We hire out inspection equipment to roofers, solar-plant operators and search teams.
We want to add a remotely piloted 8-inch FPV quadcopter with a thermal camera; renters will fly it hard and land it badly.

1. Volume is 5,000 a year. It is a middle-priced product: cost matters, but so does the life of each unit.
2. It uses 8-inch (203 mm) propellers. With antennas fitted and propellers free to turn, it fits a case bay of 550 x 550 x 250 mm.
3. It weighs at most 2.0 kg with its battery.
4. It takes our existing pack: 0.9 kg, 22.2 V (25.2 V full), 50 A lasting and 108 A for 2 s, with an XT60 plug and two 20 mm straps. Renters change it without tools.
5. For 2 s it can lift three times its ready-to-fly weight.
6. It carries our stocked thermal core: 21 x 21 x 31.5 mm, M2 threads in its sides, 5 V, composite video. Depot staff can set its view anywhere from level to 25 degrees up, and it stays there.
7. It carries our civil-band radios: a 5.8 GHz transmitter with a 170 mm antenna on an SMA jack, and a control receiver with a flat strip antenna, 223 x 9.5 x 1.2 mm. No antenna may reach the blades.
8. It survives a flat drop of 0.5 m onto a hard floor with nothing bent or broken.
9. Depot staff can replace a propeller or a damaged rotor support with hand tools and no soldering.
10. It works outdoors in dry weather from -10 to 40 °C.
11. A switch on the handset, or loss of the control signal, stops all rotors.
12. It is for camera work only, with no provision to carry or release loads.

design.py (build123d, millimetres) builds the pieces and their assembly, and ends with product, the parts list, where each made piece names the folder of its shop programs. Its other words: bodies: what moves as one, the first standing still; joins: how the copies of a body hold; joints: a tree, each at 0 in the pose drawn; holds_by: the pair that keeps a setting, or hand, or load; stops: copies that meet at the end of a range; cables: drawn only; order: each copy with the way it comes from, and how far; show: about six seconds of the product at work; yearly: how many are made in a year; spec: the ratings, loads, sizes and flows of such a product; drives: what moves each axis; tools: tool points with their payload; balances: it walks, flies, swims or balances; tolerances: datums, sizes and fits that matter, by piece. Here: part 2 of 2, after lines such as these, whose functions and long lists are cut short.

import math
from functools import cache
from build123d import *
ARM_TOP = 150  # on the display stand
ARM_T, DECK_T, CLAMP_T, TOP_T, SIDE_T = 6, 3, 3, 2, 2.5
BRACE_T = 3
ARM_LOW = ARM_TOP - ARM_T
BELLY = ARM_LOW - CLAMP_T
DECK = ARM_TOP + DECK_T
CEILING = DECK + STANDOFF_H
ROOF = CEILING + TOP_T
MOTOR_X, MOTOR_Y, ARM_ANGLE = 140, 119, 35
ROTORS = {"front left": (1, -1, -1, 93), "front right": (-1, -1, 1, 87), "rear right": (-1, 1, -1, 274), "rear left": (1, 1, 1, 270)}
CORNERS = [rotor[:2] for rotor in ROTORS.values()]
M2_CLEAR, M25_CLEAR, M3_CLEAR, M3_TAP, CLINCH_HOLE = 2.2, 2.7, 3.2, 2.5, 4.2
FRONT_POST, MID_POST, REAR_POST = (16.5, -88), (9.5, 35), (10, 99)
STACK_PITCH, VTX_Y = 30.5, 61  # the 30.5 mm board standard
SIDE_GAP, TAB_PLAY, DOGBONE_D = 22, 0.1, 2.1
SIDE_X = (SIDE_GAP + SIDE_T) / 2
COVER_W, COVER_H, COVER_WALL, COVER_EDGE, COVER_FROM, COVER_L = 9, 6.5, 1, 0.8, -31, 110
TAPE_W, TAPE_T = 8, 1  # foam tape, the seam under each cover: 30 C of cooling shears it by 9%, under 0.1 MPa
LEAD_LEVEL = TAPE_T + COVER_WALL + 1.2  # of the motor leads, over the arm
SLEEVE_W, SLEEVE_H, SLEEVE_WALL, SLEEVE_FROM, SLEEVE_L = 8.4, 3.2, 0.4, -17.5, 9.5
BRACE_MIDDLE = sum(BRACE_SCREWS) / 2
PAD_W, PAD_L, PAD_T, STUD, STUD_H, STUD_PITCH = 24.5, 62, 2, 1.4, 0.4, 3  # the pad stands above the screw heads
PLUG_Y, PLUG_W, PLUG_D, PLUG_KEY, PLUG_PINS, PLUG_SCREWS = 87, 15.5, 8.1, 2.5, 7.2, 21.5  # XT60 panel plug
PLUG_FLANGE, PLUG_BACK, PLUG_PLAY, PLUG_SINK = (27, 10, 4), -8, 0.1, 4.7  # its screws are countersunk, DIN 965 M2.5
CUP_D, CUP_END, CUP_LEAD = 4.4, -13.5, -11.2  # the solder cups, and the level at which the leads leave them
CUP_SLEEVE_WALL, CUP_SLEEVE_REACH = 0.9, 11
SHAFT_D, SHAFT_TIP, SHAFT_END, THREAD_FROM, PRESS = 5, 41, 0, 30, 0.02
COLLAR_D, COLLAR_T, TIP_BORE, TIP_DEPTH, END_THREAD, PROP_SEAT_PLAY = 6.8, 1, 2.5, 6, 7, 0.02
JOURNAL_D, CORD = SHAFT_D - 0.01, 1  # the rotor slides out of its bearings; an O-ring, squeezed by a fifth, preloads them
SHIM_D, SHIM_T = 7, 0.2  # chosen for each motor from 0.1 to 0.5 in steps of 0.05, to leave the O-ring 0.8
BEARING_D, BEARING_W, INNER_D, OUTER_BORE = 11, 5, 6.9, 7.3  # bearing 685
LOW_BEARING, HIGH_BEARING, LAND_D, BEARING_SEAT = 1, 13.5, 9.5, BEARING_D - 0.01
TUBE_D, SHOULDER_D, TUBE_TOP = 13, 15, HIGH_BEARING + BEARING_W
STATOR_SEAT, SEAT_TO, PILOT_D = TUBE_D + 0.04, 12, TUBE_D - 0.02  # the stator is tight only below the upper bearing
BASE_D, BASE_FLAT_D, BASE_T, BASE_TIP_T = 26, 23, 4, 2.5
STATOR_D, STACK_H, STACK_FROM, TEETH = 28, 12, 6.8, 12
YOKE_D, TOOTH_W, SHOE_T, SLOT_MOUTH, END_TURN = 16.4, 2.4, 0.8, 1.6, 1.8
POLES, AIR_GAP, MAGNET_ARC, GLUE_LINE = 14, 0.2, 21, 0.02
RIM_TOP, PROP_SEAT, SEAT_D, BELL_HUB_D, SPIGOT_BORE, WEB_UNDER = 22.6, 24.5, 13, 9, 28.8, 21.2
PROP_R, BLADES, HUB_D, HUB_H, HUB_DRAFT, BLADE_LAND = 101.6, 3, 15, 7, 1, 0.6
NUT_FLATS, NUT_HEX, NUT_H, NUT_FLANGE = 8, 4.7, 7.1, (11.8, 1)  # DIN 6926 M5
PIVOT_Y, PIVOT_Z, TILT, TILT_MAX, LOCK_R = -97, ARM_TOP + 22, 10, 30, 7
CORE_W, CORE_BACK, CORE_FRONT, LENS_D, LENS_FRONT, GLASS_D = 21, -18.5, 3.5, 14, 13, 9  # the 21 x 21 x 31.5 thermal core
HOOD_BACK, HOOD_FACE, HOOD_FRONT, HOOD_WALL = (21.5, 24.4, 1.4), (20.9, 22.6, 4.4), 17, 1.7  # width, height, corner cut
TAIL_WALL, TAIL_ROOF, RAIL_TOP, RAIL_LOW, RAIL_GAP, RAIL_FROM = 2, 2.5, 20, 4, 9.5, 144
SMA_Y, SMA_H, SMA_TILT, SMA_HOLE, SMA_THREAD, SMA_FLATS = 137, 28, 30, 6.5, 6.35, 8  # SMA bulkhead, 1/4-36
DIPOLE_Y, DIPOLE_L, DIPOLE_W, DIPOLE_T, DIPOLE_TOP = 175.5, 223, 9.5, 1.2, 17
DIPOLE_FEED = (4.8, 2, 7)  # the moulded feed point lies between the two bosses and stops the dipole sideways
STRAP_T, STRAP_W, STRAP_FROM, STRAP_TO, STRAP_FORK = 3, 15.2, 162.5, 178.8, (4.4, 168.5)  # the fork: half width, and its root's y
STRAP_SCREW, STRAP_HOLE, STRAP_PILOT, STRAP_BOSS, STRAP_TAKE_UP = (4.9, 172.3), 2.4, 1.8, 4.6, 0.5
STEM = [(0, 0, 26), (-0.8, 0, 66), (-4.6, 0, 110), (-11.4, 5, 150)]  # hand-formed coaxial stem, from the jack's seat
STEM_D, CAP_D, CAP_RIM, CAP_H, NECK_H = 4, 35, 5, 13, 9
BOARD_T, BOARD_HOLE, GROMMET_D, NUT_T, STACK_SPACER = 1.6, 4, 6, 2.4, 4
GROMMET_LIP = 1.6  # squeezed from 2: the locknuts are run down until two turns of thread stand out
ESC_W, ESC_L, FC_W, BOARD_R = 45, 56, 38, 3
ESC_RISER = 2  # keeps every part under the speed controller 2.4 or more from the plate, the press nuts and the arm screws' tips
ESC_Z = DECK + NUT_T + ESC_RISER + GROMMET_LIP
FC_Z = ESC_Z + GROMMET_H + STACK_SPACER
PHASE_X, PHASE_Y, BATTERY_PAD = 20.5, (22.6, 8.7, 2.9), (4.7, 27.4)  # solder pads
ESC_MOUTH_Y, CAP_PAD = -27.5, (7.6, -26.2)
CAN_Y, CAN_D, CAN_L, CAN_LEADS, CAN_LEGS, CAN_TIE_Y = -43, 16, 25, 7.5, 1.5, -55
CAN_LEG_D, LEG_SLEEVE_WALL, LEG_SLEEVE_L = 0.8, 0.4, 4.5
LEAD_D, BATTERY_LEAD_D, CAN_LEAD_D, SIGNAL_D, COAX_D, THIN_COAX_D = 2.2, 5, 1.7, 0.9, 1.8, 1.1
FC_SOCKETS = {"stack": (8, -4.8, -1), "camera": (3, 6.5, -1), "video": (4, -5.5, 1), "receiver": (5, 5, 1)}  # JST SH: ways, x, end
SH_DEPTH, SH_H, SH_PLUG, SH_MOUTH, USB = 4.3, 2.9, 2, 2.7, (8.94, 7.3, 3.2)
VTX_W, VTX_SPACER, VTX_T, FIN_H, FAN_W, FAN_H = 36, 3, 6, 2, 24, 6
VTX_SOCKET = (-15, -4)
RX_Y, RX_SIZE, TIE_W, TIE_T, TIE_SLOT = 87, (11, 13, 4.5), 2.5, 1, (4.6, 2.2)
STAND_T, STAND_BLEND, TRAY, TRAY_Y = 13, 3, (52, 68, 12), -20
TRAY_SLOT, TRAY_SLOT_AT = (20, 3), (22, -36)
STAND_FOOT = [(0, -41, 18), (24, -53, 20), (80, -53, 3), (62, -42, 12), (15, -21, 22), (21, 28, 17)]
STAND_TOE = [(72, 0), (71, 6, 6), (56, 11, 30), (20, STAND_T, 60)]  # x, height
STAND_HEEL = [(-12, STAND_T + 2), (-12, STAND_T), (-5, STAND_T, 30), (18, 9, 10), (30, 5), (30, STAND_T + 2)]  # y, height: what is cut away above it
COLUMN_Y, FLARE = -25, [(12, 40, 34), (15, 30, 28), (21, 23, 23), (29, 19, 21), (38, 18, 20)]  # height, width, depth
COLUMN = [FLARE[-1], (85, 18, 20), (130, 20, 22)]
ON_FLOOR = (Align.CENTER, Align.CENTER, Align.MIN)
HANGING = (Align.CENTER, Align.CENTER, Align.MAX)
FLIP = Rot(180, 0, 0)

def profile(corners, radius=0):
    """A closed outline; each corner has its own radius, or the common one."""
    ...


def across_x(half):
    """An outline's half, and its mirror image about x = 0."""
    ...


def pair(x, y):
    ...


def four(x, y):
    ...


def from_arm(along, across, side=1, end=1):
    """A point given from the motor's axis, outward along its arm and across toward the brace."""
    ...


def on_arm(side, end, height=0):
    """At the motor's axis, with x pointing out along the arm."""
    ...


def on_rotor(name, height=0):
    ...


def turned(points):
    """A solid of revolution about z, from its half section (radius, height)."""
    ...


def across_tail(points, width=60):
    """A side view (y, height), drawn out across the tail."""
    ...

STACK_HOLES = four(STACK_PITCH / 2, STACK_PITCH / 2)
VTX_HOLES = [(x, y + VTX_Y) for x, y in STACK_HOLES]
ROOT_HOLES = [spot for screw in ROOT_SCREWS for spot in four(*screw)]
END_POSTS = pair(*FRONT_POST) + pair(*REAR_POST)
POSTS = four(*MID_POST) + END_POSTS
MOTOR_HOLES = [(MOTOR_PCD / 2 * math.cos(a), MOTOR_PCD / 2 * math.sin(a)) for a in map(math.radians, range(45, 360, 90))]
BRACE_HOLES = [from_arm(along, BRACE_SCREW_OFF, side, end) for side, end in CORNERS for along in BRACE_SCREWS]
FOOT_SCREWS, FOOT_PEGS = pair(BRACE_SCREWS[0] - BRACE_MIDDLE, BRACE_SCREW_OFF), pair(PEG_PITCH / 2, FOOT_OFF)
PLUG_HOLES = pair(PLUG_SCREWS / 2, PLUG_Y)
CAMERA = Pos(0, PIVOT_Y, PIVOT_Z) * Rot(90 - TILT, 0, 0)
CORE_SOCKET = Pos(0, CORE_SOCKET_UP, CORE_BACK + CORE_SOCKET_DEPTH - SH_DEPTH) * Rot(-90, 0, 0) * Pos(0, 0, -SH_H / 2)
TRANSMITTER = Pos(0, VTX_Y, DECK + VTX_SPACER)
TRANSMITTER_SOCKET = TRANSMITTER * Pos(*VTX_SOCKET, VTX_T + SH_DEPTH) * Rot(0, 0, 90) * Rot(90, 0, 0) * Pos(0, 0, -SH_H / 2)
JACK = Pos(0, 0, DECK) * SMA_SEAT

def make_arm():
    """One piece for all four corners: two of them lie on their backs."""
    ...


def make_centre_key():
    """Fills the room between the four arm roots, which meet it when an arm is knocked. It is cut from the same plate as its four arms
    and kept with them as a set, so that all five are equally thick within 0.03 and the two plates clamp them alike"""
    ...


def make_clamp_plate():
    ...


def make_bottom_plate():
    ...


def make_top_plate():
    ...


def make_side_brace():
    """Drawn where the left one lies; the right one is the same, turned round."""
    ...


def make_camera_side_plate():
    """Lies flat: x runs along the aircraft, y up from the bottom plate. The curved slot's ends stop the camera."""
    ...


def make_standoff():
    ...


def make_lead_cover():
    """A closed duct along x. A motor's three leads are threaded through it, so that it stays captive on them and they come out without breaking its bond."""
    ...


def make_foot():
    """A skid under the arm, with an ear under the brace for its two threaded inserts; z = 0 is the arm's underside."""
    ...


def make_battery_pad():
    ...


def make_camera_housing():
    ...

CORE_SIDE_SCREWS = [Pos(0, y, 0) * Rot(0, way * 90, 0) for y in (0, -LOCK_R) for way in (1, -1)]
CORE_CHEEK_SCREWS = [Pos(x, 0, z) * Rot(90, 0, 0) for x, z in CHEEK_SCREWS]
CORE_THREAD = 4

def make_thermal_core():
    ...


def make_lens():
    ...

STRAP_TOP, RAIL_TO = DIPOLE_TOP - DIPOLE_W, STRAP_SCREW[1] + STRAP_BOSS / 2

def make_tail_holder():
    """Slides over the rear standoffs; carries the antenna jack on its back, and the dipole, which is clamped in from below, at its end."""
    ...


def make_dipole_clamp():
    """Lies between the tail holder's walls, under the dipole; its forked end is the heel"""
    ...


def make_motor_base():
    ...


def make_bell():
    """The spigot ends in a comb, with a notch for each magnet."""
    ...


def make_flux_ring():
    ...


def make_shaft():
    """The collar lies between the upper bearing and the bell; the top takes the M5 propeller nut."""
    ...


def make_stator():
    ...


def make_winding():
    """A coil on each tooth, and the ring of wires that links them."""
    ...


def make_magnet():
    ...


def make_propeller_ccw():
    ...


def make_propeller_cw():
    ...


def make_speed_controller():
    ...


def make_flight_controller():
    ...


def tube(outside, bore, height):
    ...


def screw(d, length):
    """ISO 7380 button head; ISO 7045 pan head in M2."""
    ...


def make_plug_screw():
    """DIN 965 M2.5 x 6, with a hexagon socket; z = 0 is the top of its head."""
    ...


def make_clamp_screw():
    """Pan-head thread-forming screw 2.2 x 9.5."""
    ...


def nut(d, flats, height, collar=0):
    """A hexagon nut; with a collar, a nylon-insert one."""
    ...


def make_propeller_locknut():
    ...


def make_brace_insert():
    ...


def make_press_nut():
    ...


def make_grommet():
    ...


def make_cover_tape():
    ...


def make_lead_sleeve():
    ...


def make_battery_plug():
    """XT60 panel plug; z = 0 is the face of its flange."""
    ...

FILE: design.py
def make_plug_pin():
    return turned([(0, CUP_END), (CUP_D / 2, CUP_END), (CUP_D / 2, PLUG_BACK), (1.75, PLUG_BACK), (1.75, TOP_T + 1.2, 0.6), (0.7, TOP_T + 1.2), (0.7, 0), (0, 0)])


def make_cup_sleeve():
    """Shrunk round a solder cup, from the plug's back, and along the lead that leaves it forward"""
    bore, outside = CUP_D / 2, CUP_D / 2 + CUP_SLEEVE_WALL
    along_lead = Pos(0, 0, CUP_LEAD) * Rot(90, 0, 0)
    with BuildPart() as sleeve:
        add(turned([(0, CUP_END - CUP_SLEEVE_WALL), (outside, CUP_END - CUP_SLEEVE_WALL, CUP_SLEEVE_WALL), (outside, PLUG_BACK), (0, PLUG_BACK)]))
        with Locations(along_lead):
            Cylinder(outside - 0.1, CUP_SLEEVE_REACH, align=ON_FLOOR)
        with Locations(along_lead * Pos(0, 0, 1)):
            Cylinder(BATTERY_LEAD_D / 2, CUP_SLEEVE_REACH, align=ON_FLOOR, mode=Mode.SUBTRACT)
        with Locations((0, 0, CUP_END)):
            Cylinder(bore, PLUG_BACK - CUP_END, align=ON_FLOOR, mode=Mode.SUBTRACT)
    return sleeve.part


def make_leg_sleeve():
    """Shrunk on a leg of the capacitor and on the lead that is soldered to it"""
    leg, lead = CAN_LEG_D / 2, CAN_LEAD_D / 2
    return turned([(leg, 0), (leg + LEG_SLEEVE_WALL, 0), (lead + LEG_SLEEVE_WALL, CAN_LEGS), (lead + LEG_SLEEVE_WALL, LEG_SLEEVE_L), (lead, LEG_SLEEVE_L), (lead, CAN_LEGS), (leg, CAN_LEGS - 0.3)])


def make_capacitor():
    """Lies on the bottom plate; its two legs, cut short, point along +y and take a soft lead each."""
    with BuildPart() as can:
        Cylinder(CAN_D / 2, CAN_L, rotation=(90, 0, 0), align=ON_FLOOR)
        fillet(can.edges().filter_by(GeomType.CIRCLE), 0.6)
        with Locations(*pair(CAN_LEADS / 2, 0)):
            Cylinder(CAN_LEG_D / 2, CAN_LEGS, rotation=(-90, 0, 0), align=ON_FLOOR)
    return can.part


@cache
def signal_plug(ways):
    """A JST SH socket, its mouth at y = 0 facing +y; the plug, which pulls out, is drawn as one with it"""
    with BuildPart() as plug:
        Box(ways + 2, SH_DEPTH, SH_H, align=(Align.CENTER, Align.MAX, Align.MIN))
        with Locations((0, 0, SH_H / 2)):
            Box(ways + 1, SH_PLUG, SH_H - 0.8, align=(Align.CENTER, Align.MIN, Align.CENTER))
    return plug.part


def make_preload_ring():
    with BuildPart() as ring:
        Torus((SHAFT_D + CORD) / 2, CORD / 2)
    return ring.part


def make_usb_socket():
    """USB type C; the mouth is at x = 0 and faces +x."""
    width, depth, height = USB
    with BuildPart() as socket:
        with BuildSketch(Plane.YZ):
            with Locations((0, height / 2)):
                RectangleRounded(width, height, 1.3)
        extrude(amount=-depth)
        with BuildSketch(Plane.YZ):
            with Locations((0, height / 2)):
                RectangleRounded(8.34, 2.56, 1.1)
                Rectangle(6.7, 0.7, mode=Mode.SUBTRACT)
        extrude(amount=-6.2, mode=Mode.SUBTRACT)
    return socket.part


def make_video_transmitter():
    with BuildPart() as unit:
        with BuildSketch():
            RectangleRounded(VTX_W, VTX_W, 2.5)
        extrude(amount=VTX_T)
        with Locations((0, 0, VTX_T)):
            with GridLocations(2.8, 1, 9, 1):
                Box(1.2, VTX_W - 2, FIN_H, align=ON_FLOOR)
        with Locations(*STACK_HOLES):
            Hole(3 / 2)
    return unit.part


def make_transmitter_fan():
    with BuildPart() as fan:
        with BuildSketch():
            RectangleRounded(FAN_W, FAN_W, 2.5)
            Circle(FAN_W / 2 - 1, mode=Mode.SUBTRACT)
            Circle(6)
            with PolarLocations(8.5, 7):
                Rectangle(7.5, 0.8, rotation=30)
        extrude(amount=FAN_H)
    return fan.part


def make_receiver():
    with BuildPart() as receiver:
        Box(*RX_SIZE, align=ON_FLOOR)
        fillet(receiver.edges().filter_by(Axis.Y), 1)
    return receiver.part


def cable_tie(width, height, corner):
    """Round something that lies on the bottom plate, and through two slots in the plate."""
    inside = [(-width / 2, -DECK_T), (width / 2, -DECK_T), (width / 2, height, corner), (-width / 2, height, corner)]
    outside = [(x + math.copysign(TIE_T, x), z + math.copysign(TIE_T, z), sum(radius) + TIE_T) for x, z, *radius in inside]
    with BuildPart() as tie:
        with BuildSketch(Plane.XZ):
            add(profile(outside))
            add(profile(inside), mode=Mode.SUBTRACT)
        extrude(amount=TIE_W / 2, both=True)
        with Locations((-2, 0, height + TIE_T / 2)):
            Box(4, 4.5, 3.5, align=ON_FLOOR)
    return tie.part


def make_antenna_jack():
    with BuildPart() as jack:
        add(turned([(0, -11), (1.75, -11), (1.75, -TAIL_ROOF - 1), (SMA_THREAD / 2, -TAIL_ROOF - 1), (SMA_THREAD / 2, 8.5), (0, 8.5)]))
        with BuildSketch(Plane.XY.offset(-TAIL_ROOF)):
            RegularPolygon(SMA_FLATS / 2, 6, major_radius=False, rotation=30)
        extrude(amount=-2)
    return jack.part


def make_antenna_plug():
    with BuildPart() as plug:
        add(turned([(SMA_THREAD / 2, 3), (3.8, 3), (3.8, 12.5), (0, 12.5), (0, 8.5), (SMA_THREAD / 2, 8.5)]))
        with BuildSketch(Plane.XY.offset(6)):
            RegularPolygon(SMA_FLATS / 2, 6, major_radius=False)
            Circle(3.5, mode=Mode.SUBTRACT)
        extrude(amount=6)
    return plug.part


@cache
def stem_path():
    return Edge.make_spline([Vector(p) for p in STEM], [Vector(0, 0, 1), Vector(STEM[-1]) - Vector(STEM[-2]) + Vector(-2, 2, 0)])


def make_antenna_stem():
    with BuildPart() as stem:
        with BuildSketch(Plane.XY.offset(STEM[0][2])):
            Circle(STEM_D / 2)
        sweep(path=stem_path())
        add(turned([(0, 12.5), (2.8, 12.5), (2.8, STEM[0][2] - 2), (STEM_D / 2 + 0.3, STEM[0][2]), (0, STEM[0][2])]))
    return stem.part


def make_antenna_cap():
    with BuildPart() as cap:
        with BuildSketch(Plane.XZ):
            with BuildLine():
                Polyline((0, NECK_H + CAP_H), (0, 0), (2.8, 0), (3.4, NECK_H - 3), (6, NECK_H), (CAP_D / 2 - 1, NECK_H), (CAP_D / 2, NECK_H + 1), (CAP_D / 2, NECK_H + CAP_RIM))
                Spline((CAP_D / 2, NECK_H + CAP_RIM), (0, NECK_H + CAP_H), tangents=((0, 1), (-1, 0)))
            make_face()
        revolve(axis=Axis.Z)
    return cap.part


def make_dipole():
    with BuildPart() as strip:
        Box(DIPOLE_L, DIPOLE_T, DIPOLE_W, align=HANGING)
        with Locations((0, -DIPOLE_T / 2, 0.5 - DIPOLE_W)):
            Box(*DIPOLE_FEED, align=(Align.CENTER, Align.MAX, Align.MIN))
    return strip.part


def make_display_stand():
    """No part of the aircraft, which only rests on its tray, the screw heads in pockets."""
    width, length, height = TRAY
    with BuildPart() as stand:
        extrude(profile(across_x(STAND_FOOT)), STAND_T + 1)
        extrude(Plane.XZ * profile(across_x(STAND_TOE)), 100, both=True, mode=Mode.INTERSECT)
        add(across_tail(STAND_HEEL), mode=Mode.SUBTRACT)
        walls = stand.faces().filter_by(lambda face: abs(face.normal_at().Z) < 0.01)
        fillet([edge for edge in walls.edges() if edge.bounding_box().min.Z > STAND_BLEND + 1], STAND_BLEND)
        for rows in (FLARE, COLUMN):
            for z, across, deep in rows:
                with BuildSketch(Plane.XY.offset(z)):
                    with Locations((0, COLUMN_Y)):
                        RectangleRounded(across, deep, 0.35 * across)
            loft()
        with BuildSketch(Plane.XY.offset(BELLY)):
            with Locations((0, TRAY_Y)):
                RectangleRounded(width, length, 6)
            with Locations(*pair(*TRAY_SLOT_AT)):
                SlotOverall(*TRAY_SLOT, rotation=90, mode=Mode.SUBTRACT)
        extrude(amount=-height)
        with Locations(*[(x, y, BELLY) for x, y in STACK_HOLES + ROOT_HOLES + four(*MID_POST)]):
            Cylinder(4, 3, align=HANGING, mode=Mode.SUBTRACT)
    return stand.part


# ================================================================ assembly
def fc_socket(name):
    _, x, end = FC_SOCKETS[name]
    return Pos(x, end * (FC_W / 2 - 0.5), FC_Z + BOARD_T) * Rot(0, 0, 90 - 90 * end)


def under_arm(side, end):
    """The foot's place, with its ear toward the brace."""
    return on_arm(side, end, -ARM_T) * Pos(BRACE_MIDDLE, 0, 0) * Rot(0, 0, 90 + 90 * side * end)


if __name__ == "__main__":
    arm, brace, side_plate, standoff, cover, foot = make_arm(), make_side_brace(), make_camera_side_plate(), make_standoff(), make_lead_cover(), make_foot()
    base, bell, ring, shaft, stator, winding, magnet = make_motor_base(), make_bell(), make_flux_ring(), make_shaft(), make_stator(), make_winding(), make_magnet()
    ccw, cw, sleeve, grommet, press_nut, pin = make_propeller_ccw(), make_propeller_cw(), make_lead_sleeve(), make_grommet(), make_press_nut(), make_plug_pin()
    inner_ring, outer_ring, preload_ring = tube(INNER_D, SHAFT_D, BEARING_W), tube(BEARING_D, OUTER_BORE, BEARING_W), make_preload_ring()
    washer, friction_washer, stack_spacer, vtx_spacer = tube(7, 3.2, 0.5), tube(5, M2_CLEAR, 0.5), tube(6, M3_CLEAR, STACK_SPACER), tube(6, M3_CLEAR, VTX_SPACER)
    m3_nut, stack_locknut, prop_nut = nut(3, 5.5, NUT_T), nut(3, 5.5, NUT_T, 1.6), make_propeller_locknut()
    shim, insert, plug_screw = tube(SHIM_D, SHAFT_D, SHIM_T), make_brace_insert(), make_plug_screw()
    tape, riser, cup_sleeve, leg_sleeve, clamp_screw = make_cover_tape(), tube(6, M3_CLEAR, ESC_RISER), make_cup_sleeve(), make_leg_sleeve(), make_clamp_screw()
    assembly = Compound(children=[
        Pos(0, 0, 0) * make_display_stand(),  # Display stand-1
        Pos(0, 0, BELLY) * make_clamp_plate(),  # Clamp plate-1
        Pos(0, 0, ARM_LOW) * make_centre_key(),  # Centre key-1
        *[on_arm(s, e, -ARM_T / 2) * Rot(90 + 90 * s * e, 0, 0) * arm for s, e in CORNERS],  # Arm
        Pos(0, 0, ARM_TOP) * make_bottom_plate(),  # Bottom plate-1
        *[Pos(x, y, DECK) * press_nut for x, y in ROOT_HOLES],  # Press nut
        *[Pos(x, y, BELLY) * FLIP * screw(3, 14) for x, y in ROOT_HOLES],  # Arm screw with thread lock
        *[Pos(x, y, DECK) * standoff for x, y in POSTS],  # Standoff
        *[Pos(x, y, BELLY) * FLIP * screw(3, 18) for x, y in four(*MID_POST)],  # Root screw with thread lock
        *[Pos(x, y, ARM_TOP) * FLIP * screw(3, 8) for x, y in END_POSTS],  # Standoff screw with thread lock
        Pos(0, 0, CEILING) * make_top_plate(),  # Top plate-1
        *[Pos(x, y, ROOF) * screw(3, 8) for x, y in POSTS],  # Top screw with thread lock
        Pos(0, 0, ROOF) * make_battery_pad(),  # Battery pad-1
        *[Pos(0, 0, ARM_LOW - BRACE_T) * Rot(0, 0, turn) * brace for turn in (0, 180)],  # Side brace
        *[under_arm(s, e) * foot for s, e in CORNERS],  # Foot
        *[Pos(x, y, ARM_TOP) * screw(3, 14) for x, y in BRACE_HOLES],  # Brace screw with thread lock
        *[under_arm(s, e) * Pos(x, y, -BRACE_T) * insert for s, e in CORNERS for x, y in FOOT_SCREWS],  # Brace insert
        *[on_arm(s, e) * Pos(COVER_FROM - COVER_L, 0, 0) * tape for s, e in CORNERS],  # Cover tape
        *[on_arm(s, e, TAPE_T) * Pos(COVER_FROM - COVER_L, 0, 0) * cover for s, e in CORNERS],  # Lead cover
        *[on_arm(s, e, LEAD_LEVEL) * Pos(SLEEVE_FROM, 0, 0) * sleeve for s, e in CORNERS],  # Lead sleeve
        *[on_arm(s, e) * base for s, e in CORNERS],  # Motor base
        *[on_arm(s, e, -ARM_T) * Pos(x, y, 0) * FLIP * screw(3, 10) for s, e in CORNERS for x, y in MOTOR_HOLES],  # Motor screw with thread lock
        *[on_arm(s, e) * stator for s, e in CORNERS],  # Motor stator
        *[on_arm(s, e) * winding for s, e in CORNERS],  # Motor winding
        *[on_arm(s, e, z) * outer_ring for s, e in CORNERS for z in (LOW_BEARING, HIGH_BEARING)],  # Bearing outer ring
        *[on_rotor(r, z) * inner_ring for r in ROTORS for z in (LOW_BEARING, HIGH_BEARING)],  # Bearing inner ring
        *[on_rotor(r) * shaft for r in ROTORS],  # Motor shaft
        *[on_rotor(r) * bell for r in ROTORS],  # Rotor bell
        *[on_rotor(r) * ring for r in ROTORS],  # Rotor flux ring
        *[on_rotor(r) * Rot(0, 0, k * 360 / POLES - MAGNET_ARC / 2) * magnet for r in ROTORS for k in range(POLES)],  # Magnet
        *[on_rotor(r, LOW_BEARING - SHIM_T) * shim for r in ROTORS],  # Bearing shim
        *[on_rotor(r, (SHAFT_END + LOW_BEARING - SHIM_T) / 2) * preload_ring for r in ROTORS],  # Preload ring
        *[on_rotor(r, SHAFT_END - 0.5) * washer for r in ROTORS],  # Shaft washer
        *[on_rotor(r, SHAFT_END - 0.5) * FLIP * screw(3, 6) for r in ROTORS],  # Shaft screw with thread lock
        *[on_rotor(r, PROP_SEAT) * cw for r in ROTORS if ROTORS[r][2] < 0],  # Propeller CW
        *[on_rotor(r, PROP_SEAT) * ccw for r in ROTORS if ROTORS[r][2] > 0],  # Propeller CCW
        *[on_rotor(r, PROP_SEAT + HUB_H) * prop_nut for r in ROTORS],  # Propeller locknut
        *[Pos(x, y, BELLY) * FLIP * screw(3, 35) for x, y in STACK_HOLES],  # Stack screw
        *[Pos(x, y, DECK) * m3_nut for x, y in STACK_HOLES],  # Stack nut
        *[Pos(x, y, DECK + NUT_T) * riser for x, y in STACK_HOLES],  # Stack riser
        *[Pos(x, y, z) * grommet for z in (ESC_Z, FC_Z) for x, y in STACK_HOLES],  # Grommet
        Pos(0, 0, ESC_Z) * make_speed_controller(),  # Speed controller-1
        Pos(0, ESC_MOUTH_Y, ESC_Z + BOARD_T) * Rot(0, 0, 180) * signal_plug(8),  # Stack lead lower plug-1
        Pos(0, CAN_Y, DECK + CAN_D / 2) * make_capacitor(),  # Capacitor-1
        *[Pos(x, y, DECK + CAN_D / 2) * Rot(-90, 0, 0) * leg_sleeve for x, y in pair(CAN_LEADS / 2, CAN_Y)],  # Capacitor leg sleeve
        Pos(0, CAN_TIE_Y, DECK) * cable_tie(CAN_D, CAN_D, CAN_D / 2 - 0.1),  # Capacitor tie-1
        *[Pos(x, y, ESC_Z + BOARD_T + GROMMET_LIP) * stack_spacer for x, y in STACK_HOLES],  # Stack spacer
        Pos(0, 0, FC_Z) * make_flight_controller(),  # Flight controller-1
        fc_socket("stack") * signal_plug(8),  # Stack lead upper plug-1
        fc_socket("camera") * signal_plug(3),  # Camera plug-1
        fc_socket("video") * signal_plug(4),  # Video plug-1
        fc_socket("receiver") * signal_plug(5),  # Receiver plug-1
        Pos(FC_W / 2 + 0.5, 0, FC_Z + BOARD_T) * make_usb_socket(),  # USB socket-1
        *[Pos(x, y, FC_Z + BOARD_T + GROMMET_LIP) * stack_locknut for x, y in STACK_HOLES],  # Stack locknut
        *[Pos(x, y, DECK) * vtx_spacer for x, y in VTX_HOLES],  # Transmitter spacer
        TRANSMITTER * make_video_transmitter(),  # Video transmitter-1
        TRANSMITTER * Pos(0, 0, VTX_T + FIN_H) * make_transmitter_fan(),  # Transmitter fan-1
        TRANSMITTER_SOCKET * signal_plug(4),  # Transmitter plug-1
        *[Pos(x, y, ARM_TOP) * FLIP * screw(3, 10) for x, y in VTX_HOLES],  # Transmitter screw with thread lock
        Pos(0, RX_Y, DECK) * make_receiver(),  # Receiver-1
        Pos(0, RX_Y, DECK) * cable_tie(RX_SIZE[0], RX_SIZE[2], 1),  # Cable tie-1
        Pos(0, PLUG_Y, CEILING) * make_battery_plug(),  # Battery plug-1
        *[Pos(x, y, CEILING) * pin for x, y in pair(PLUG_PINS / 2, PLUG_Y)],  # Battery plug pin
        *[Pos(x, y, CEILING) * cup_sleeve for x, y in pair(PLUG_PINS / 2, PLUG_Y)],  # Solder cup sleeve
        *[Pos(x, y, ROOF) * plug_screw for x, y in PLUG_HOLES],  # Plug screw
        *[Pos(x, 0, DECK) * Plane.YZ.location * side_plate for x in (SIDE_X, -SIDE_X)],  # Camera side plate
        CAMERA * make_thermal_core(),  # Thermal camera core-1
        CAMERA * Pos(0, 0, LENS_FRONT) * make_lens(),  # Camera lens-1
        CAMERA * CORE_SOCKET * signal_plug(3),  # Camera core plug-1
        CAMERA * make_camera_housing(),  # Camera housing-1
        *[CAMERA * place * Pos(0, 0, HOOD_BACK[1] / 2 - 0.1) * screw(2, 5) for place in CORE_CHEEK_SCREWS],  # Housing screw
        *[CAMERA * place * Pos(0, 0, CORE_W / 2) * friction_washer for place in CORE_SIDE_SCREWS],  # Friction washer
        *[CAMERA * place * Pos(0, 0, SIDE_GAP / 2 + SIDE_T) * screw(2, 6) for place in CORE_SIDE_SCREWS],  # Camera screw
        Pos(0, 0, DECK) * make_tail_holder(),  # Tail holder-1
        Pos(0, DIPOLE_Y, DECK + DIPOLE_TOP) * make_dipole(),  # Dipole antenna-1
        Pos(0, 0, DECK + STRAP_TOP - STRAP_T) * make_dipole_clamp(),  # Dipole clamp-1
        *[Pos(x, y, DECK + STRAP_TOP - STRAP_T) * FLIP * clamp_screw for x, y in pair(*STRAP_SCREW)],  # Dipole clamp screw
        JACK * make_antenna_jack(),  # Antenna jack-1
        JACK * nut(SMA_THREAD, SMA_FLATS, 1.8),  # Jack nut-1
        JACK * make_antenna_plug(),  # Video antenna plug-1
        JACK * make_antenna_stem(),  # Video antenna stem-1
        JACK * Plane(stem_path() @ 1, z_dir=stem_path() % 1).location * make_antenna_cap(),  # Video antenna cap-1
    ])


# ================================================================ wiring
ESC_TOP, PLUG_LEVEL = ESC_Z + BOARD_T, FC_Z + BOARD_T + SH_H / 2
# Where each of a motor's leads rounds the speed controller's corner (x, y, height, drift outward, rise), and the x of its lane along the side.
LEAD_LANES = [((19, 28.5, 0, 0, 0.25), None), ((21.4, 28.3, 0, 0.1, 0.5), 22.5), ((22.9, 28.8, -1.7, 0.3, 0.8), 25.3)]


def cable(d, finish, *points):
    """Each point is (place, direction), on the airframe unless it names another body first."""
    return {"d": d, "finish": finish, "through": [[*(p[:1] if len(p) == 3 else ["airframe"]), [round(v, 2) for v in p[-2]], [round(v, 3) for v in p[-1]]] for p in points]}

def motor_lead(side, end, k):
    """From the winding, through sleeve and cover, along the body's side to its pad; k is 0, 1 or 2, from the inside out."""
    across = (k - 1) * (LEAD_D + 0.05)
    inward = lambda rise: (-side * math.cos(math.radians(ARM_ANGLE)), -end * math.sin(math.radians(ARM_ANGLE)), rise)
    along = lambda u, z, rise=0, narrow=1: ((*from_arm(u, across * narrow, side, end), ARM_TOP + z), inward(rise))
    beside = lambda x, y, z, way: ((side * x, end * y, z), (side * way[0], end * way[1], way[2]))
    level, ((x, y, z, drift, rise), lane) = ESC_TOP + LEAD_D / 2, LEAD_LANES[k]
    run = [along(-11.5, STACK_FROM - END_TURN - LEAD_D / 2, -0.2), along(SLEEVE_FROM, LEAD_LEVEL), along(SLEEVE_FROM - SLEEVE_L, LEAD_LEVEL),
           along(COVER_FROM, LEAD_LEVEL), along(COVER_FROM - COVER_L + 14, LEAD_LEVEL), along(COVER_FROM - COVER_L, TAPE_T + COVER_H - COVER_WALL - 1.4, 0.45)]
    run.append(beside(x, y, level + z, (drift, -1, rise)))
    if k:
        run += [beside(lane, PHASE_Y[1] + 9, level + 0.5, (0, -1, 0)), beside(PHASE_X, PHASE_Y[k], level, (-0.7, -1, 0))]
    else:
        run += [beside(PHASE_X - 1.1, PHASE_Y[k], level, (0.15, -1, -0.2))]
    return cable(LEAD_D, "black rubber", *run)


def battery_lead(side, finish):
    """Up from its pad and over the transmitter, with a bow of slack. The plug stays on the leads when the top plate comes off."""
    (pad, y), x, level = BATTERY_PAD, side * PLUG_PINS / 2, CEILING + CUP_LEAD
    return cable(BATTERY_LEAD_D, finish, ((side * pad, y, ESC_TOP), (0, 0, 1)), ((x, y + 7, ESC_TOP + 15.4), (0, 1, 0.85)), ((x + side * 1.5, 53, level + 5), (0, 1, -0.1)),
                 ((x, PLUG_Y - CUP_SLEEVE_REACH, level), (0, 1, 0)), ((x, PLUG_Y - CUP_D / 2, level), (0, 1, 0)))


def capacitor_lead(side, finish):
    """From a leg down to the speed controller's underside, below the stack lead's plug."""
    x, y = CAP_PAD
    return cable(CAN_LEAD_D, finish, ((side * CAN_LEADS / 2, CAN_Y + CAN_LEGS, DECK + CAN_D / 2), (0, 1, 0)), ((side * CAN_LEADS / 2, CAN_Y + LEG_SLEEVE_L, DECK + CAN_D / 2), (0, 1, 0)),
                 ((side * (x - 2.2), y - 5, ESC_Z - CAN_LEAD_D / 2 + 0.3), (side * 0.4, 1, -0.35)), ((side * x, y, ESC_Z - CAN_LEAD_D / 2 - 0.3), (side * 0.5, 1, 0.25)))


def from_plug(name, k):
    """Where the wire of pin k + 1 leaves a plug on the flight controller."""
    ways, x, end = FC_SOCKETS[name]
    return (x - end * (k - (ways - 1) / 2), end * (FC_W / 2 - 0.5 + SH_PLUG), PLUG_LEVEL), (0, end, 0)


def into_plug(socket, ways, k):
    """Where the wire of pin k + 1 enters the plug of a bought unit."""
    return tuple((socket * Pos(k - (ways - 1) / 2, SH_PLUG, SH_H / 2)).position), tuple(-Plane(socket).y_dir)


def signal_leads():
    colours = ["red rubber", "black rubber", "yellow rubber", "white rubber"]
    vtx_front, rx_front, under_vtx, lower_level = VTX_Y - VTX_W / 2, RX_Y - RX_SIZE[1] / 2, DECK + VTX_SPACER / 2, ESC_TOP + SH_H / 2
    for k in range(8):  # pin to pin, in one loop
        upper, lower, bend = from_plug("stack", k)[0][0], k - 3.5, ESC_MOUTH_Y - SH_PLUG
        yield cable(SIGNAL_D, colours[min(k, 3)], from_plug("stack", k), ((upper + 0.4, bend, PLUG_LEVEL), (0.2, -1, 0)),
                    (((upper + lower) / 2, bend - 4.6, (PLUG_LEVEL + lower_level) / 2), (0.4, 0, -1)), ((lower, bend, lower_level), (0, 1, 0)))
    for k in range(3):
        yield cable(SIGNAL_D, colours[k], from_plug("camera", k), ((2 + 1.2 * k, -35, PLUG_LEVEL + 4), (0, -1, 0)), ((16 + 1.6 * k, -51, PLUG_LEVEL - 1), (0, -1, 0)),
                    ((4 + 1.3 * k, -66, PLUG_LEVEL + 3), (-0.8, -1, 0.1)), ("camera", *into_plug(CAMERA * CORE_SOCKET, 3, k)))
    for k in range(4):  # both pass outside the middle standoffs; the receiver's lead, which is soldered under its sleeve, then runs under the transmitter
        yield cable(SIGNAL_D, colours[k], from_plug("video", k), ((-13.4 - 1.2 * k, 33, PLUG_LEVEL + 2), (-0.2, 1, 0.2)),
                    ((VTX_SOCKET[0], vtx_front + 7, PLUG_LEVEL + 2.5 + k), (0, 1, 0)), into_plug(TRANSMITTER_SOCKET, 4, k))
        yield cable(SIGNAL_D, colours[k], from_plug("receiver", k), ((16.8 - 1.2 * k, 33.5, DECK + 9), (0, 1, -1.6)), ((11.4 - k, vtx_front, under_vtx), (-0.4, 1, -0.1)),
                    ((10 - k, 60, under_vtx), (-0.1, 1, 0)), ((1.5 - k, rx_front, under_vtx), (0, 1, 0)))
    jack_tail, lean = (JACK * Pos(0, 0, -11)).position, math.radians(SMA_TILT)
    yield cable(COAX_D, "black rubber", ((-6, VTX_Y + VTX_W / 2, DECK + VTX_SPACER + VTX_T - 1.5), (0, 1, 0.2)), ((-3, REAR_POST[1], DECK + 11), (0.1, 1, 0)),
                ((0, 122, DECK + 11), (0, 1, 0)), (tuple(jack_tail), (0, math.sin(lean), math.cos(lean))))
    yield cable(THIN_COAX_D, "black rubber", ((2, RX_Y + RX_SIZE[1] / 2, DECK + 3), (0, 1, 0)), ((2, 125, DECK + 6), (0, 1, 0.1)),
                ((0, DIPOLE_Y - DIPOLE_T / 2 - DIPOLE_FEED[1], DECK + DIPOLE_TOP - DIPOLE_W / 2), (0, 1, 0)))


# ================================================================ product
def copies(name, count, first=1):
    return [f"{name}-{k}" for k in range(first, first + count)]


def share(name, count, k):
    """The copies that belong to corner k."""
    return copies(name, count, count * (k - 1) + 1)


def made(folder, material, finish, **more):
    return {"folder": folder, "material": material, "finish": finish, **more}


def bought(name, finish, material, grams, **more):
    return {"bought": name, "finish": finish, "material": material, "grams": grams, **more}


def thread(d, pitch, start, stop, male=False):
    return {"male": male, "d": d, "pitch": pitch, "from": [round(v, 2) for v in start], "to": [round(v, 2) for v in stop]}


def put(names, way=None, travel=30, **more):
    return {"put": [names] if isinstance(names, str) else names, **({"from": [round(v, 4) for v in way], "travel": travel} if way else {}), **more}


UP, DOWN = (0, 0, 1), (0, 0, -1)
SIGHT, CAMERA_UP, JACK_AXIS = (tuple(Plane(CAMERA).z_dir), tuple(Plane(CAMERA).y_dir), tuple(Plane(JACK).z_dir))
PROPELLERS = ["Propeller CW-1", "Propeller CCW-1", "Propeller CW-2", "Propeller CCW-2"]
NUMBERED = list(enumerate(ROTORS, 1))
CARBON, GREY_ANODISED, GOLD, BLACK = "#2e3036 plastic", "#2e3036 anodised", "brass", "#17181b plastic"
# A brace: first mode about 480 Hz, above the rotors' 300 turns a second at full throttle and the blades' 410 beats in the hover; it buckles at 1600 N.
ARM_GRADE = "aluminium 7075-T6"
LAMINATE = "phenolic laminate"  # the two plates that sandwich the arm roots, the camera's side plates and the dipole's clamp
STATOR_UNIT = "wound stator 2812, 12 teeth, 900 rpm/V, for a sensorless brushless motor 22.2 V 40 A"
CORE_UNIT = "thermal camera core 640 x 512, 9.1 mm lens, composite video, 5 V 1.3 W"
VTX_UNIT = "video transmitter 5.8 GHz civil band, 9 V 4 W, with heat sink and fan"
ANTENNA_UNIT = "video antenna 5.8 GHz with SMA plug, 170 mm"
PLUG_UNIT = "XT60 panel plug, male, 60 A"
BLACK_STEEL = {"finish": "blackened steel"}


def motor_steps(k):
    """Once its glue has set, each rotor is balanced to G6.3 with epoxy putty between the magnets. The shim is chosen by a depth gauge on the shaft's end."""
    rotor = [put(f"Rotor flux ring-{k}"), put(f"Rotor bell-{k}", UP), put(share("Magnet", POLES, k), DOWN), put(f"Motor shaft-{k}", DOWN, 45)]
    bearings = [put([f"Bearing outer ring-{n}", f"Bearing inner ring-{n}"], way) for n, way in ((2 * k - 1, DOWN), (2 * k, UP))]
    return [{"group": f"rotor {k}", "steps": rotor},
            {"group": f"motor {k}", "steps": [put(f"Motor base-{k}"), *bearings, put([f"Motor stator-{k}", f"Motor winding-{k}"], UP), put(f"@rotor {k}", UP),
                                              put(f"Bearing shim-{k}", DOWN), put(f"Preload ring-{k}", DOWN), put(f"Shaft washer-{k}", DOWN), put(f"Shaft screw with thread lock-{k}", DOWN)]}]


def sideways(name, count, first=1):
    """Copies that come from the left and from the right in turn."""
    return [put(copies(name, count, first)[k::2], (way, 0, 0), 15) for k, way in enumerate((1, -1))]


SUB_ASSEMBLIES = [
    *[step for k, _ in NUMBERED for step in motor_steps(k)],
    *[{"group": f"foot {k}", "steps": [put(f"Foot-{k}"), put(share("Brace insert", 2, k), UP)]} for k, _ in NUMBERED],
    *[{"group": f"side {n}", "steps": [put(f"Side brace-{n}"), *[put(f"@foot {k}", DOWN) for k, name in NUMBERED if ROTORS[name][0] == side]]} for n, side in ((1, 1), (2, -1))],
    {"group": "deck", "steps": [put("Bottom plate-1"), put(copies("Press nut", 8), UP)]},
    {"group": "speed controller", "steps": [put("Speed controller-1"), put("Stack lead lower plug-1", UP), put(copies("Grommet", 4), UP)]},
    {"group": "flight controller", "steps": [put("Flight controller-1"), put(["Stack lead upper plug-1", "Camera plug-1", "Video plug-1", "Receiver plug-1", "USB socket-1"], UP),
                                             put(copies("Grommet", 4, 5), UP)]},
    {"group": "camera", "steps": [put(["Thermal camera core-1", "Camera lens-1", "Camera core plug-1"]), put("Camera housing-1", SIGHT, 40),
                                  put(copies("Housing screw", 2), [-v for v in CAMERA_UP]),
                                  *sideways("Friction washer", 4), *sideways("Camera side plate", 2), *sideways("Camera screw", 4)]},
    {"group": "tail", "steps": [put("Tail holder-1"), put("Antenna jack-1", [-v for v in JACK_AXIS], 45), put("Jack nut-1", JACK_AXIS), put("Dipole antenna-1", DOWN),
                                put("Dipole clamp-1", DOWN), put(copies("Dipole clamp screw", 2), DOWN)]},
    *[{"group": f"cover {k}", "steps": [put(f"Lead cover-{k}"), put(f"Cover tape-{k}", DOWN)]} for k, _ in NUMBERED],
    # Plug and capacitor get their leads and sleeves on the bench. There too the leads are soldered to the speed controller, where both its faces are seen,
    # and the poles are tested for a short.
    {"group": "plug", "steps": [put(["Battery plug-1", *copies("Battery plug pin", 2)]), put(copies("Solder cup sleeve", 2), DOWN)]},
    {"group": "capacitor", "steps": [put("Capacitor-1"), put(copies("Capacitor leg sleeve", 2), (0, 1, 0))]},
    {"group": "lid", "steps": [put("Top plate-1"), put("Battery pad-1", UP)]},
]
AIRCRAFT_STEPS = [
    put("Clamp plate-1"), put("Centre key-1", UP), put(copies("Arm", 4), UP), put("@deck", UP), put(copies("Arm screw with thread lock", 8), DOWN),
    put(copies("Standoff", 8), UP), put(copies("Root screw with thread lock", 4), DOWN), put(copies("Standoff screw with thread lock", 4), DOWN),
    put("@side 1", DOWN), put("@side 2", DOWN), put(copies("Brace screw with thread lock", 8), UP), *[put(f"@cover {k}", UP) for k, _ in NUMBERED],
    *[put(f"@motor {k}", UP) for k, _ in NUMBERED], put(copies("Motor screw with thread lock", 16), DOWN), put(copies("Lead sleeve", 4), UP),
    put(copies("Stack screw", 4), DOWN, 40), put(copies("Stack nut", 4), UP), put(copies("Stack riser", 4), UP),
    put("@speed controller", UP, 45), put("@capacitor", UP, 45), put("Capacitor tie-1", in_place="tied"),
    # The motor leads, threaded through their covers, are soldered now, from above; the battery plug hangs on its pair until the top plate is on.
    put(copies("Stack spacer", 4), UP), put("@flight controller", UP), put(copies("Stack locknut", 4), UP),
    put(copies("Transmitter spacer", 4), UP), put(["Video transmitter-1", "Transmitter fan-1", "Transmitter plug-1"], UP, 40), put(copies("Transmitter screw with thread lock", 4), DOWN),
    put("Receiver-1", UP, 40), put("Cable tie-1", in_place="tied"), put("@tail", UP, 45), put("@camera", UP, 45),
    put("@plug", UP), put("@lid", UP), put(copies("Plug screw", 2), UP), put(copies("Top screw with thread lock", 8), UP),
    put(["Video antenna plug-1", "Video antenna stem-1", "Video antenna cap-1"], JACK_AXIS),
    put(PROPELLERS, UP), put(copies("Propeller locknut", 4), UP),
]


def spin(turns):
    return {f"{name} rotor": 360 * turns * hand for name, (_, _, hand, _) in ROTORS.items()}


product = {
    "name": "8-inch FPV quadcopter with thermal camera",
    "yearly": 5000,
    "pieces": {
        "Arm": made("arm", ARM_GRADE, "black anodised"),
        "Centre key": made("centre_key", ARM_GRADE, "black anodised"),
        "Clamp plate": made("clamp_plate", LAMINATE, CARBON),
        "Bottom plate": made("bottom_plate", LAMINATE, CARBON),
        "Top plate": made("top_plate", ARM_GRADE, GREY_ANODISED),
        "Side brace": made("side_brace", ARM_GRADE, GREY_ANODISED),
        "Camera side plate": made("camera_side_plate", LAMINATE, CARBON),
        "Standoff": made("standoff", "aluminium 6061-T6", "black anodised"),
        "Lead cover": made("lead_cover", "PVC", BLACK),
        "Foot": made("foot", "PA6", BLACK),
        "Battery pad": made("battery_pad", "rubber EPDM", "#222428 rubber"),
        "Camera housing": made("camera_housing", "ASA", "#24262b plastic"),
        "Tail holder": made("tail_holder", "PA6-GF30", BLACK),
        "Dipole clamp": made("dipole_clamp", LAMINATE, CARBON),
        "Motor base": made("motor_base", "aluminium 7075-T6", GOLD),
        "Rotor bell": made("bell", "aluminium 7075-T6", GOLD),
        "Rotor flux ring": made("flux_ring", "mild steel S235", GOLD),
        "Motor shaft": made("shaft", "stainless steel 420", "stainless steel", threads=[
            thread(SHAFT_D, 0.8, (0, 0, THREAD_FROM), (0, 0, SHAFT_TIP), True), thread(3, 0.5, (0, 0, SHAFT_END), (0, 0, SHAFT_END + END_THREAD))]),
        "Propeller CW": made("propeller_cw", "PA6-GF30", "#22242a plastic"),
        "Propeller CCW": made("propeller_ccw", "PA6-GF30", "#22242a plastic"),
        "Speed controller": made("speed_controller", "FR4", "black plastic"),
        "Flight controller": made("flight_controller", "FR4", "black plastic"),
        "Motor stator": bought(STATOR_UNIT, "#2f4a3a paint", "electrical steel M270-35A", 24),
        "Motor winding": bought(STATOR_UNIT, "copper", "copper", 13),
        "Magnet": bought("arc magnet NdFeB N48SH 12 x 5.5 x 1", "nickel", "neodymium", 0.5),
        "Bearing outer ring": {"bought": "BEARING 685"},
        "Bearing inner ring": {"bought": "BEARING 685"},
        "Bearing shim": bought("shim ring 5 x 7 x 0.2, graded", "stainless steel", "stainless steel 304", 0.03),
        "Preload ring": {"bought": "ORING 5x1"},
        "Shaft washer": {"bought": "ISO7089 M3"},
        "Shaft screw with thread lock": {"bought": "ISO7380 M3x6"},
        "Propeller locknut": bought("flanged nylon-insert nut DIN 6926 M5", "blackened steel", "bolt steel 23MnB4", 2.1, threads=[thread(SHAFT_D, 0.8, (0, 0, 0), (0, 0, NUT_H))]),
        "Motor screw with thread lock": {"bought": "ISO7380 M3x10", **BLACK_STEEL},
        "Press nut": {"bought": "CLINCH M3", **BLACK_STEEL},
        "Arm screw with thread lock": {"bought": "ISO7380 M3x14", **BLACK_STEEL},
        "Root screw with thread lock": {"bought": "ISO7380 M3x18", **BLACK_STEEL},
        "Standoff screw with thread lock": {"bought": "ISO7380 M3x8", **BLACK_STEEL},
        "Top screw with thread lock": {"bought": "ISO7380 M3x8", **BLACK_STEEL},
        "Brace screw with thread lock": {"bought": "ISO7380 M3x14", **BLACK_STEEL},
        "Brace insert": {"bought": "INSERT M3x4"},
        "Stack screw": {"bought": "ISO7380 M3x35", **BLACK_STEEL},
        # The plain nuts are set with thread lock; the M2 and M2.5 screws have a nylon locking patch, which leaves the plastics unharmed.
        "Stack nut": {"bought": "ISO4032 M3", **BLACK_STEEL},
        "Stack locknut": {"bought": "ISO10511 M3", **BLACK_STEEL},
        "Transmitter screw with thread lock": {"bought": "ISO7380 M3x10", **BLACK_STEEL},
        "Plug screw": bought("countersunk screw DIN 965 M2.5 x 6, hexagon socket", "stainless steel", "stainless steel 304", 0.25, threads=[thread(2.5, 0.45, (0, 0, -1.1), (0, 0, -6), True)]),
        "Housing screw": {"bought": "ISO7045 M2x5", **BLACK_STEEL},
        "Camera screw": {"bought": "ISO7045 M2x6", **BLACK_STEEL},
        "Dipole clamp screw": {"bought": "TAPPING 2.2x9.5", **BLACK_STEEL},
        "Friction washer": bought("nylon washer 2.2 x 5 x 0.5", BLACK, "PA6", 0.01),
        "Stack spacer": bought("nylon spacer 3.2 x 6 x 4", BLACK, "PA6", 0.1),
        "Stack riser": bought("nylon spacer 3.2 x 6 x 2", BLACK, "PA6", 0.05),
        "Transmitter spacer": bought("nylon spacer 3.2 x 6 x 3", BLACK, "PA6", 0.07),
        "Grommet": bought("silicone damping grommet for a 4 mm board hole", "black rubber", "silicone", 0.1),
        "Lead sleeve": bought("heat-shrink sleeve 9.5 mm, shrunk on the three leads", "#2c2d33 plastic", "PVC", 0.1),
        "Solder cup sleeve": bought("adhesive-lined heat-shrink sleeve 9/3 mm, shrunk on cup and lead", BLACK, "HDPE", 0.2),
        "Capacitor leg sleeve": bought("adhesive-lined heat-shrink sleeve 3/1 mm, shrunk on leg and lead", BLACK, "HDPE", 0.01),
        "Cover tape": bought("double-sided acrylic foam tape 8 x 1, 110 long", "black rubber", "foam", 0.6),
        "Cable tie": bought("cable tie 2.5 x 100", BLACK, "PA6", 0.2, flexible=True),
        "Capacitor tie": bought("cable tie 2.5 x 120", BLACK, "PA6", 0.2, flexible=True),
        "Capacitor": bought("electrolytic capacitor 1000 uF 50 V low ESR 16 x 25, 16 milliohm", BLACK, "aluminium", 7.5),
        "Stack lead lower plug": bought("JST SH 8-way socket with plug, lower", "white plastic", "PA6", 0.3),
        "Stack lead upper plug": bought("JST SH 8-way socket with plug", "white plastic", "PA6", 0.3),
        "Camera plug": bought("JST SH 3-way socket with plug", "white plastic", "PA6", 0.15),
        "Video plug": bought("JST SH 4-way socket with plug, video", "white plastic", "PA6", 0.2),
        "Receiver plug": bought("JST SH 5-way socket with plug, serial", "white plastic", "PA6", 0.22),
        "USB socket": bought("USB-C socket, 16 contacts", "stainless steel", "stainless steel 304", 0.8),
        # The plug's two threads are brass inserts
        "Battery plug": bought(PLUG_UNIT, "#e8960f plastic", "PA6", 1.8, threads=[thread(2.5, 0.45, (x, 0, 0), (x, 0, -PLUG_FLANGE[2])) for x, _ in pair(PLUG_SCREWS / 2, 0)]),
        "Battery plug pin": bought(PLUG_UNIT, "gold", "brass", 1.4),
        "Thermal camera core": bought(CORE_UNIT, BLACK, "aluminium", 21.5, threads=[
            thread(2, 0.4, (place * Pos(0, 0, CORE_W / 2)).position, (place * Pos(0, 0, CORE_W / 2 - CORE_THREAD)).position) for place in CORE_SIDE_SCREWS + CORE_CHEEK_SCREWS]),
        "Camera lens": bought(CORE_UNIT, "chrome", "germanium", 0.5),
        "Camera core plug": bought(CORE_UNIT, "white plastic", "PA6", 0.15),
        "Video transmitter": bought(VTX_UNIT, "black anodised", "aluminium", 19, threads=[thread(3, 0.5, (x, y, 0), (x, y, VTX_T)) for x, y in STACK_HOLES]),
        "Transmitter fan": bought(VTX_UNIT, BLACK, "PBT-GF30", 4),
        "Transmitter plug": bought(VTX_UNIT, "white plastic", "PA6", 0.2),
        "Receiver": bought("radio control receiver, civil band, serial output with failsafe, 5 V 0.5 W, sleeved", BLACK, "FR4", 2),
        "Dipole antenna": bought("flat dipole antenna 223 x 9.5 with coaxial lead", "#26282d plastic", "FR4", 5),
        "Antenna jack": bought("SMA bulkhead jack 1/4-36 with pigtail", "gold", "brass", 3.5, threads=[thread(SMA_THREAD, 0.706, (0, 0, 8.5), (0, 0, -TAIL_ROOF), True)]),
        "Jack nut": bought("SMA nut 1/4-36", "gold", "brass", 0.4, threads=[thread(SMA_THREAD, 0.706, (0, 0, 0), (0, 0, 1.8))]),
        "Video antenna plug": bought(ANTENNA_UNIT, "gold", "brass", 2.7, threads=[thread(SMA_THREAD, 0.706, (0, 0, 3), (0, 0, 8.5))]),
        "Video antenna stem": bought(ANTENNA_UNIT, BLACK, "copper", 6),
        "Video antenna cap": bought(ANTENNA_UNIT, "white plastic", "ASA", 6),
        "Display stand": bought("display stand for a quadcopter", BLACK, "PETG", 120, prop=True),
    },
    "bodies": {
        "airframe": [],
        **{f"{name} rotor": [f"Motor shaft-{k}", f"Rotor bell-{k}", f"Rotor flux ring-{k}", *share("Magnet", POLES, k), *share("Bearing inner ring", 2, k), f"Bearing shim-{k}",
                             f"Preload ring-{k}", f"Shaft washer-{k}", f"Shaft screw with thread lock-{k}", PROPELLERS[k - 1], f"Propeller locknut-{k}"] for k, name in NUMBERED},
        "camera": ["Thermal camera core-1", "Camera lens-1", "Camera core plug-1", "Camera housing-1", *copies("Housing screw", 2), *copies("Friction washer", 4), *copies("Camera screw", 4)],
    },
    "joins": [
        *[[nut_copy, "Bottom plate-1", "press"] for nut_copy in copies("Press nut", 8)],
        *[join for k, _ in NUMBERED for join in (
            [f"Motor stator-{k}", f"Motor base-{k}", "press"], [f"Rotor bell-{k}", f"Motor shaft-{k}", "press"], [f"Rotor flux ring-{k}", f"Rotor bell-{k}", "glue"],
            *[[name, f"Motor base-{k}", "press"] for name in share("Bearing outer ring", 2, k)],
            *[[name, f"Rotor flux ring-{k}", "glue"] for name in share("Magnet", POLES, k)], *[[name, f"Foot-{k}", "press"] for name in share("Brace insert", 2, k)],
            [f"Lead cover-{k}", f"Cover tape-{k}", "glue"], [f"Cover tape-{k}", f"Arm-{k}", "glue"])],
        *[join for k in (1, 2) for join in ([f"Solder cup sleeve-{k}", f"Battery plug pin-{k}", "press"], [f"Capacitor leg sleeve-{k}", "Capacitor-1", "press"])],  # shrunk on
        # The inner rings slide on the shaft; each is held by its balls and turned by the O-ring's preload
        *[[f"Bearing inner ring-{2 * k}", f"Motor shaft-{k}", "press"] for k, _ in NUMBERED],
        *[[name, "Battery plug-1", "press"] for name in copies("Battery plug pin", 2)],
        ["Stack lead lower plug-1", "Speed controller-1", "solder"],
        *[[name, "Flight controller-1", "solder"] for name in ("Stack lead upper plug-1", "Camera plug-1", "Video plug-1", "Receiver plug-1", "USB socket-1")],
        ["Battery pad-1", "Top plate-1", "glue"], ["Cable tie-1", "Receiver-1", "tie"], ["Cable tie-1", "Bottom plate-1", "tie"],
        ["Capacitor tie-1", "Capacitor-1", "tie"], ["Capacitor tie-1", "Bottom plate-1", "tie"], ["Clamp plate-1", "Display stand-1", "rests"],
    ],
    "joints": [
        *[{"name": f"{name} rotor", "type": "hinge", "on": "airframe", "moves": f"{name} rotor", "at": [side * MOTOR_X, end * MOTOR_Y, ARM_TOP + HIGH_BEARING], "axis": [0, 0, 1]}
          for name, (side, end, _, _) in ROTORS.items()],
        {"name": "camera tilt", "type": "hinge", "on": "airframe", "moves": "camera", "at": [0, PIVOT_Y, PIVOT_Z], "axis": [-1, 0, 0], "range": [-TILT, TILT_MAX - TILT],
         "holds_by": ["Friction washer-1", "Camera side plate-1"]},
    ],
    "stops": [{"joint": "camera tilt", "at": end, "between": ["Camera screw-3", "Camera side plate-1"]} for end in (-TILT, TILT_MAX - TILT)],
    "drives": [{"joint": f"{name} rotor", "by": [f"Motor stator-{k}", f"Rotor flux ring-{k}"], "rated": 0.2, "peak": 0.42, "speed": 120000} for k, name in NUMBERED],
    # The seats are held closer than the lathe's usual scatter. The bearings bear only a light press, and have retaining compound too
    "tolerances": {
        "Motor base": {"general": "ISO 2768-mK", "datums": [[BASE_D / 3, BASE_D / 3, 0], [0, 0, LOW_BEARING + 2]], "features": [
            {"at": [0, 0, LOW_BEARING + 2], "size": "JS6"}, {"at": [0, 0, HIGH_BEARING + 2], "size": "JS6"}, {"at": [STATOR_SEAT / 2, 0, STACK_FROM + 2], "size": "js6"},
            *[{"at": [(LAND_D + BEARING_D) / 4, 0, z], "place": 0.03} for z in (LOW_BEARING + BEARING_W, HIGH_BEARING)]]},
        "Motor shaft": {"general": "ISO 2768-mK", "datums": [[(SHAFT_D + COLLAR_D) / 4, 0, TUBE_TOP], [JOURNAL_D / 2, 0, TUBE_TOP / 2]], "features": [
            {"at": [SHAFT_D / 2 - 0.6, 0, SHAFT_END], "place": 0.03}]}},
    # The flight battery is not fitted. It comes with its two 20 mm straps, which pass under the top plate's waist, one against each pair of shoulders.
    "tools": [{"on": "Battery pad-1", "at": [0, 0, ROOF + PAD_T + STUD_H], "payload_kg": 0.9}],
    "balances": True,
    # Supply rails
    #   22.2 V (25.2 V full), 50 A lasting, 108 A for 2 s: six-cell pack -> XT60 plug -> two 10 AWG leads -> shunt on the speed controller -> its four bridges,
    #     with 1000 uF on two soft leads, eighteen ceramics of 10 uF and a surge diode; the regulators bear 55 V, the diode clamps at 42
    #   10 V, 0.3 A and 3.3 V, 0.1 A: regulators on the speed controller -> its gate drivers, microcontrollers and current amplifier
    #   22.2 V, 0.5 A: speed controller -> eight-way stack lead (supply, ground, four motor commands, telemetry, current) -> flight controller
    #   9 V, 0.5 A: flight controller -> four-way lead (supply, ground, video, control) -> video transmitter and its fan; pigtail to the antenna jack
    #   5 V, 0.5 A: flight controller -> three-way lead -> thermal camera; four wires on a five-way plug -> receiver; coaxial lead to the dipole
    #   3.3 V, 0.15 A: flight controller's microcontroller, gyro and overlay chip, fed through one diode from 5 V and one from USB, which reaches nothing else
    # Each motor: one three-phase bridge through three 18 AWG leads: 6 A in the hover, 27 A at full throttle, 40 A for an instant.
    # No brake and no encoder: the bridge reads the idle phase. The bridges stand open to the rotors' wash, and need it above the hover's current:
    # their board loses 2 W in the hover, 5 W at 50 A and 21 W at 108 A, which warms it by 3 C in 2 s.
    # No fuse, as on aircraft of this kind. The flight controller reads the pack's current (12.5 mV an ampere, to 250 A) and voltage. Its firmware, which is not
    # written here, eases the common throttle back to 50 A after 2 s, stops all motors above 180 A, and shows amperes, charge used and low voltage over the video.
    # Stop: the handset's switch, or loss of its signal, ends the motor commands; the battery plug is the hard disconnect.
    "cables": [*[motor_lead(side, end, k) for side, end in CORNERS for k in range(3)], *signal_leads(),
               *[lead(side, finish) for lead in (battery_lead, capacitor_lead) for side, finish in ((1, "red rubber"), (-1, "black rubber"))]],
    "order": [*SUB_ASSEMBLIES, {"group": "aircraft", "steps": AIRCRAFT_STEPS}, put("Display stand-1"), put("@aircraft", UP)],
    "show": [{"move": {**spin(1), "camera tilt": -TILT}, "seconds": 1.5}, {"move": {**spin(5), "camera tilt": TILT_MAX - TILT}, "seconds": 2, "steady": True},
             {"move": {**spin(9), "camera tilt": 0}, "seconds": 2, "steady": True}, {"move": spin(10), "seconds": 1}],
    "spec": {"grams": 870, "volts": 22.2, "use": "outdoor", "celsius": [-10, 40]},
}
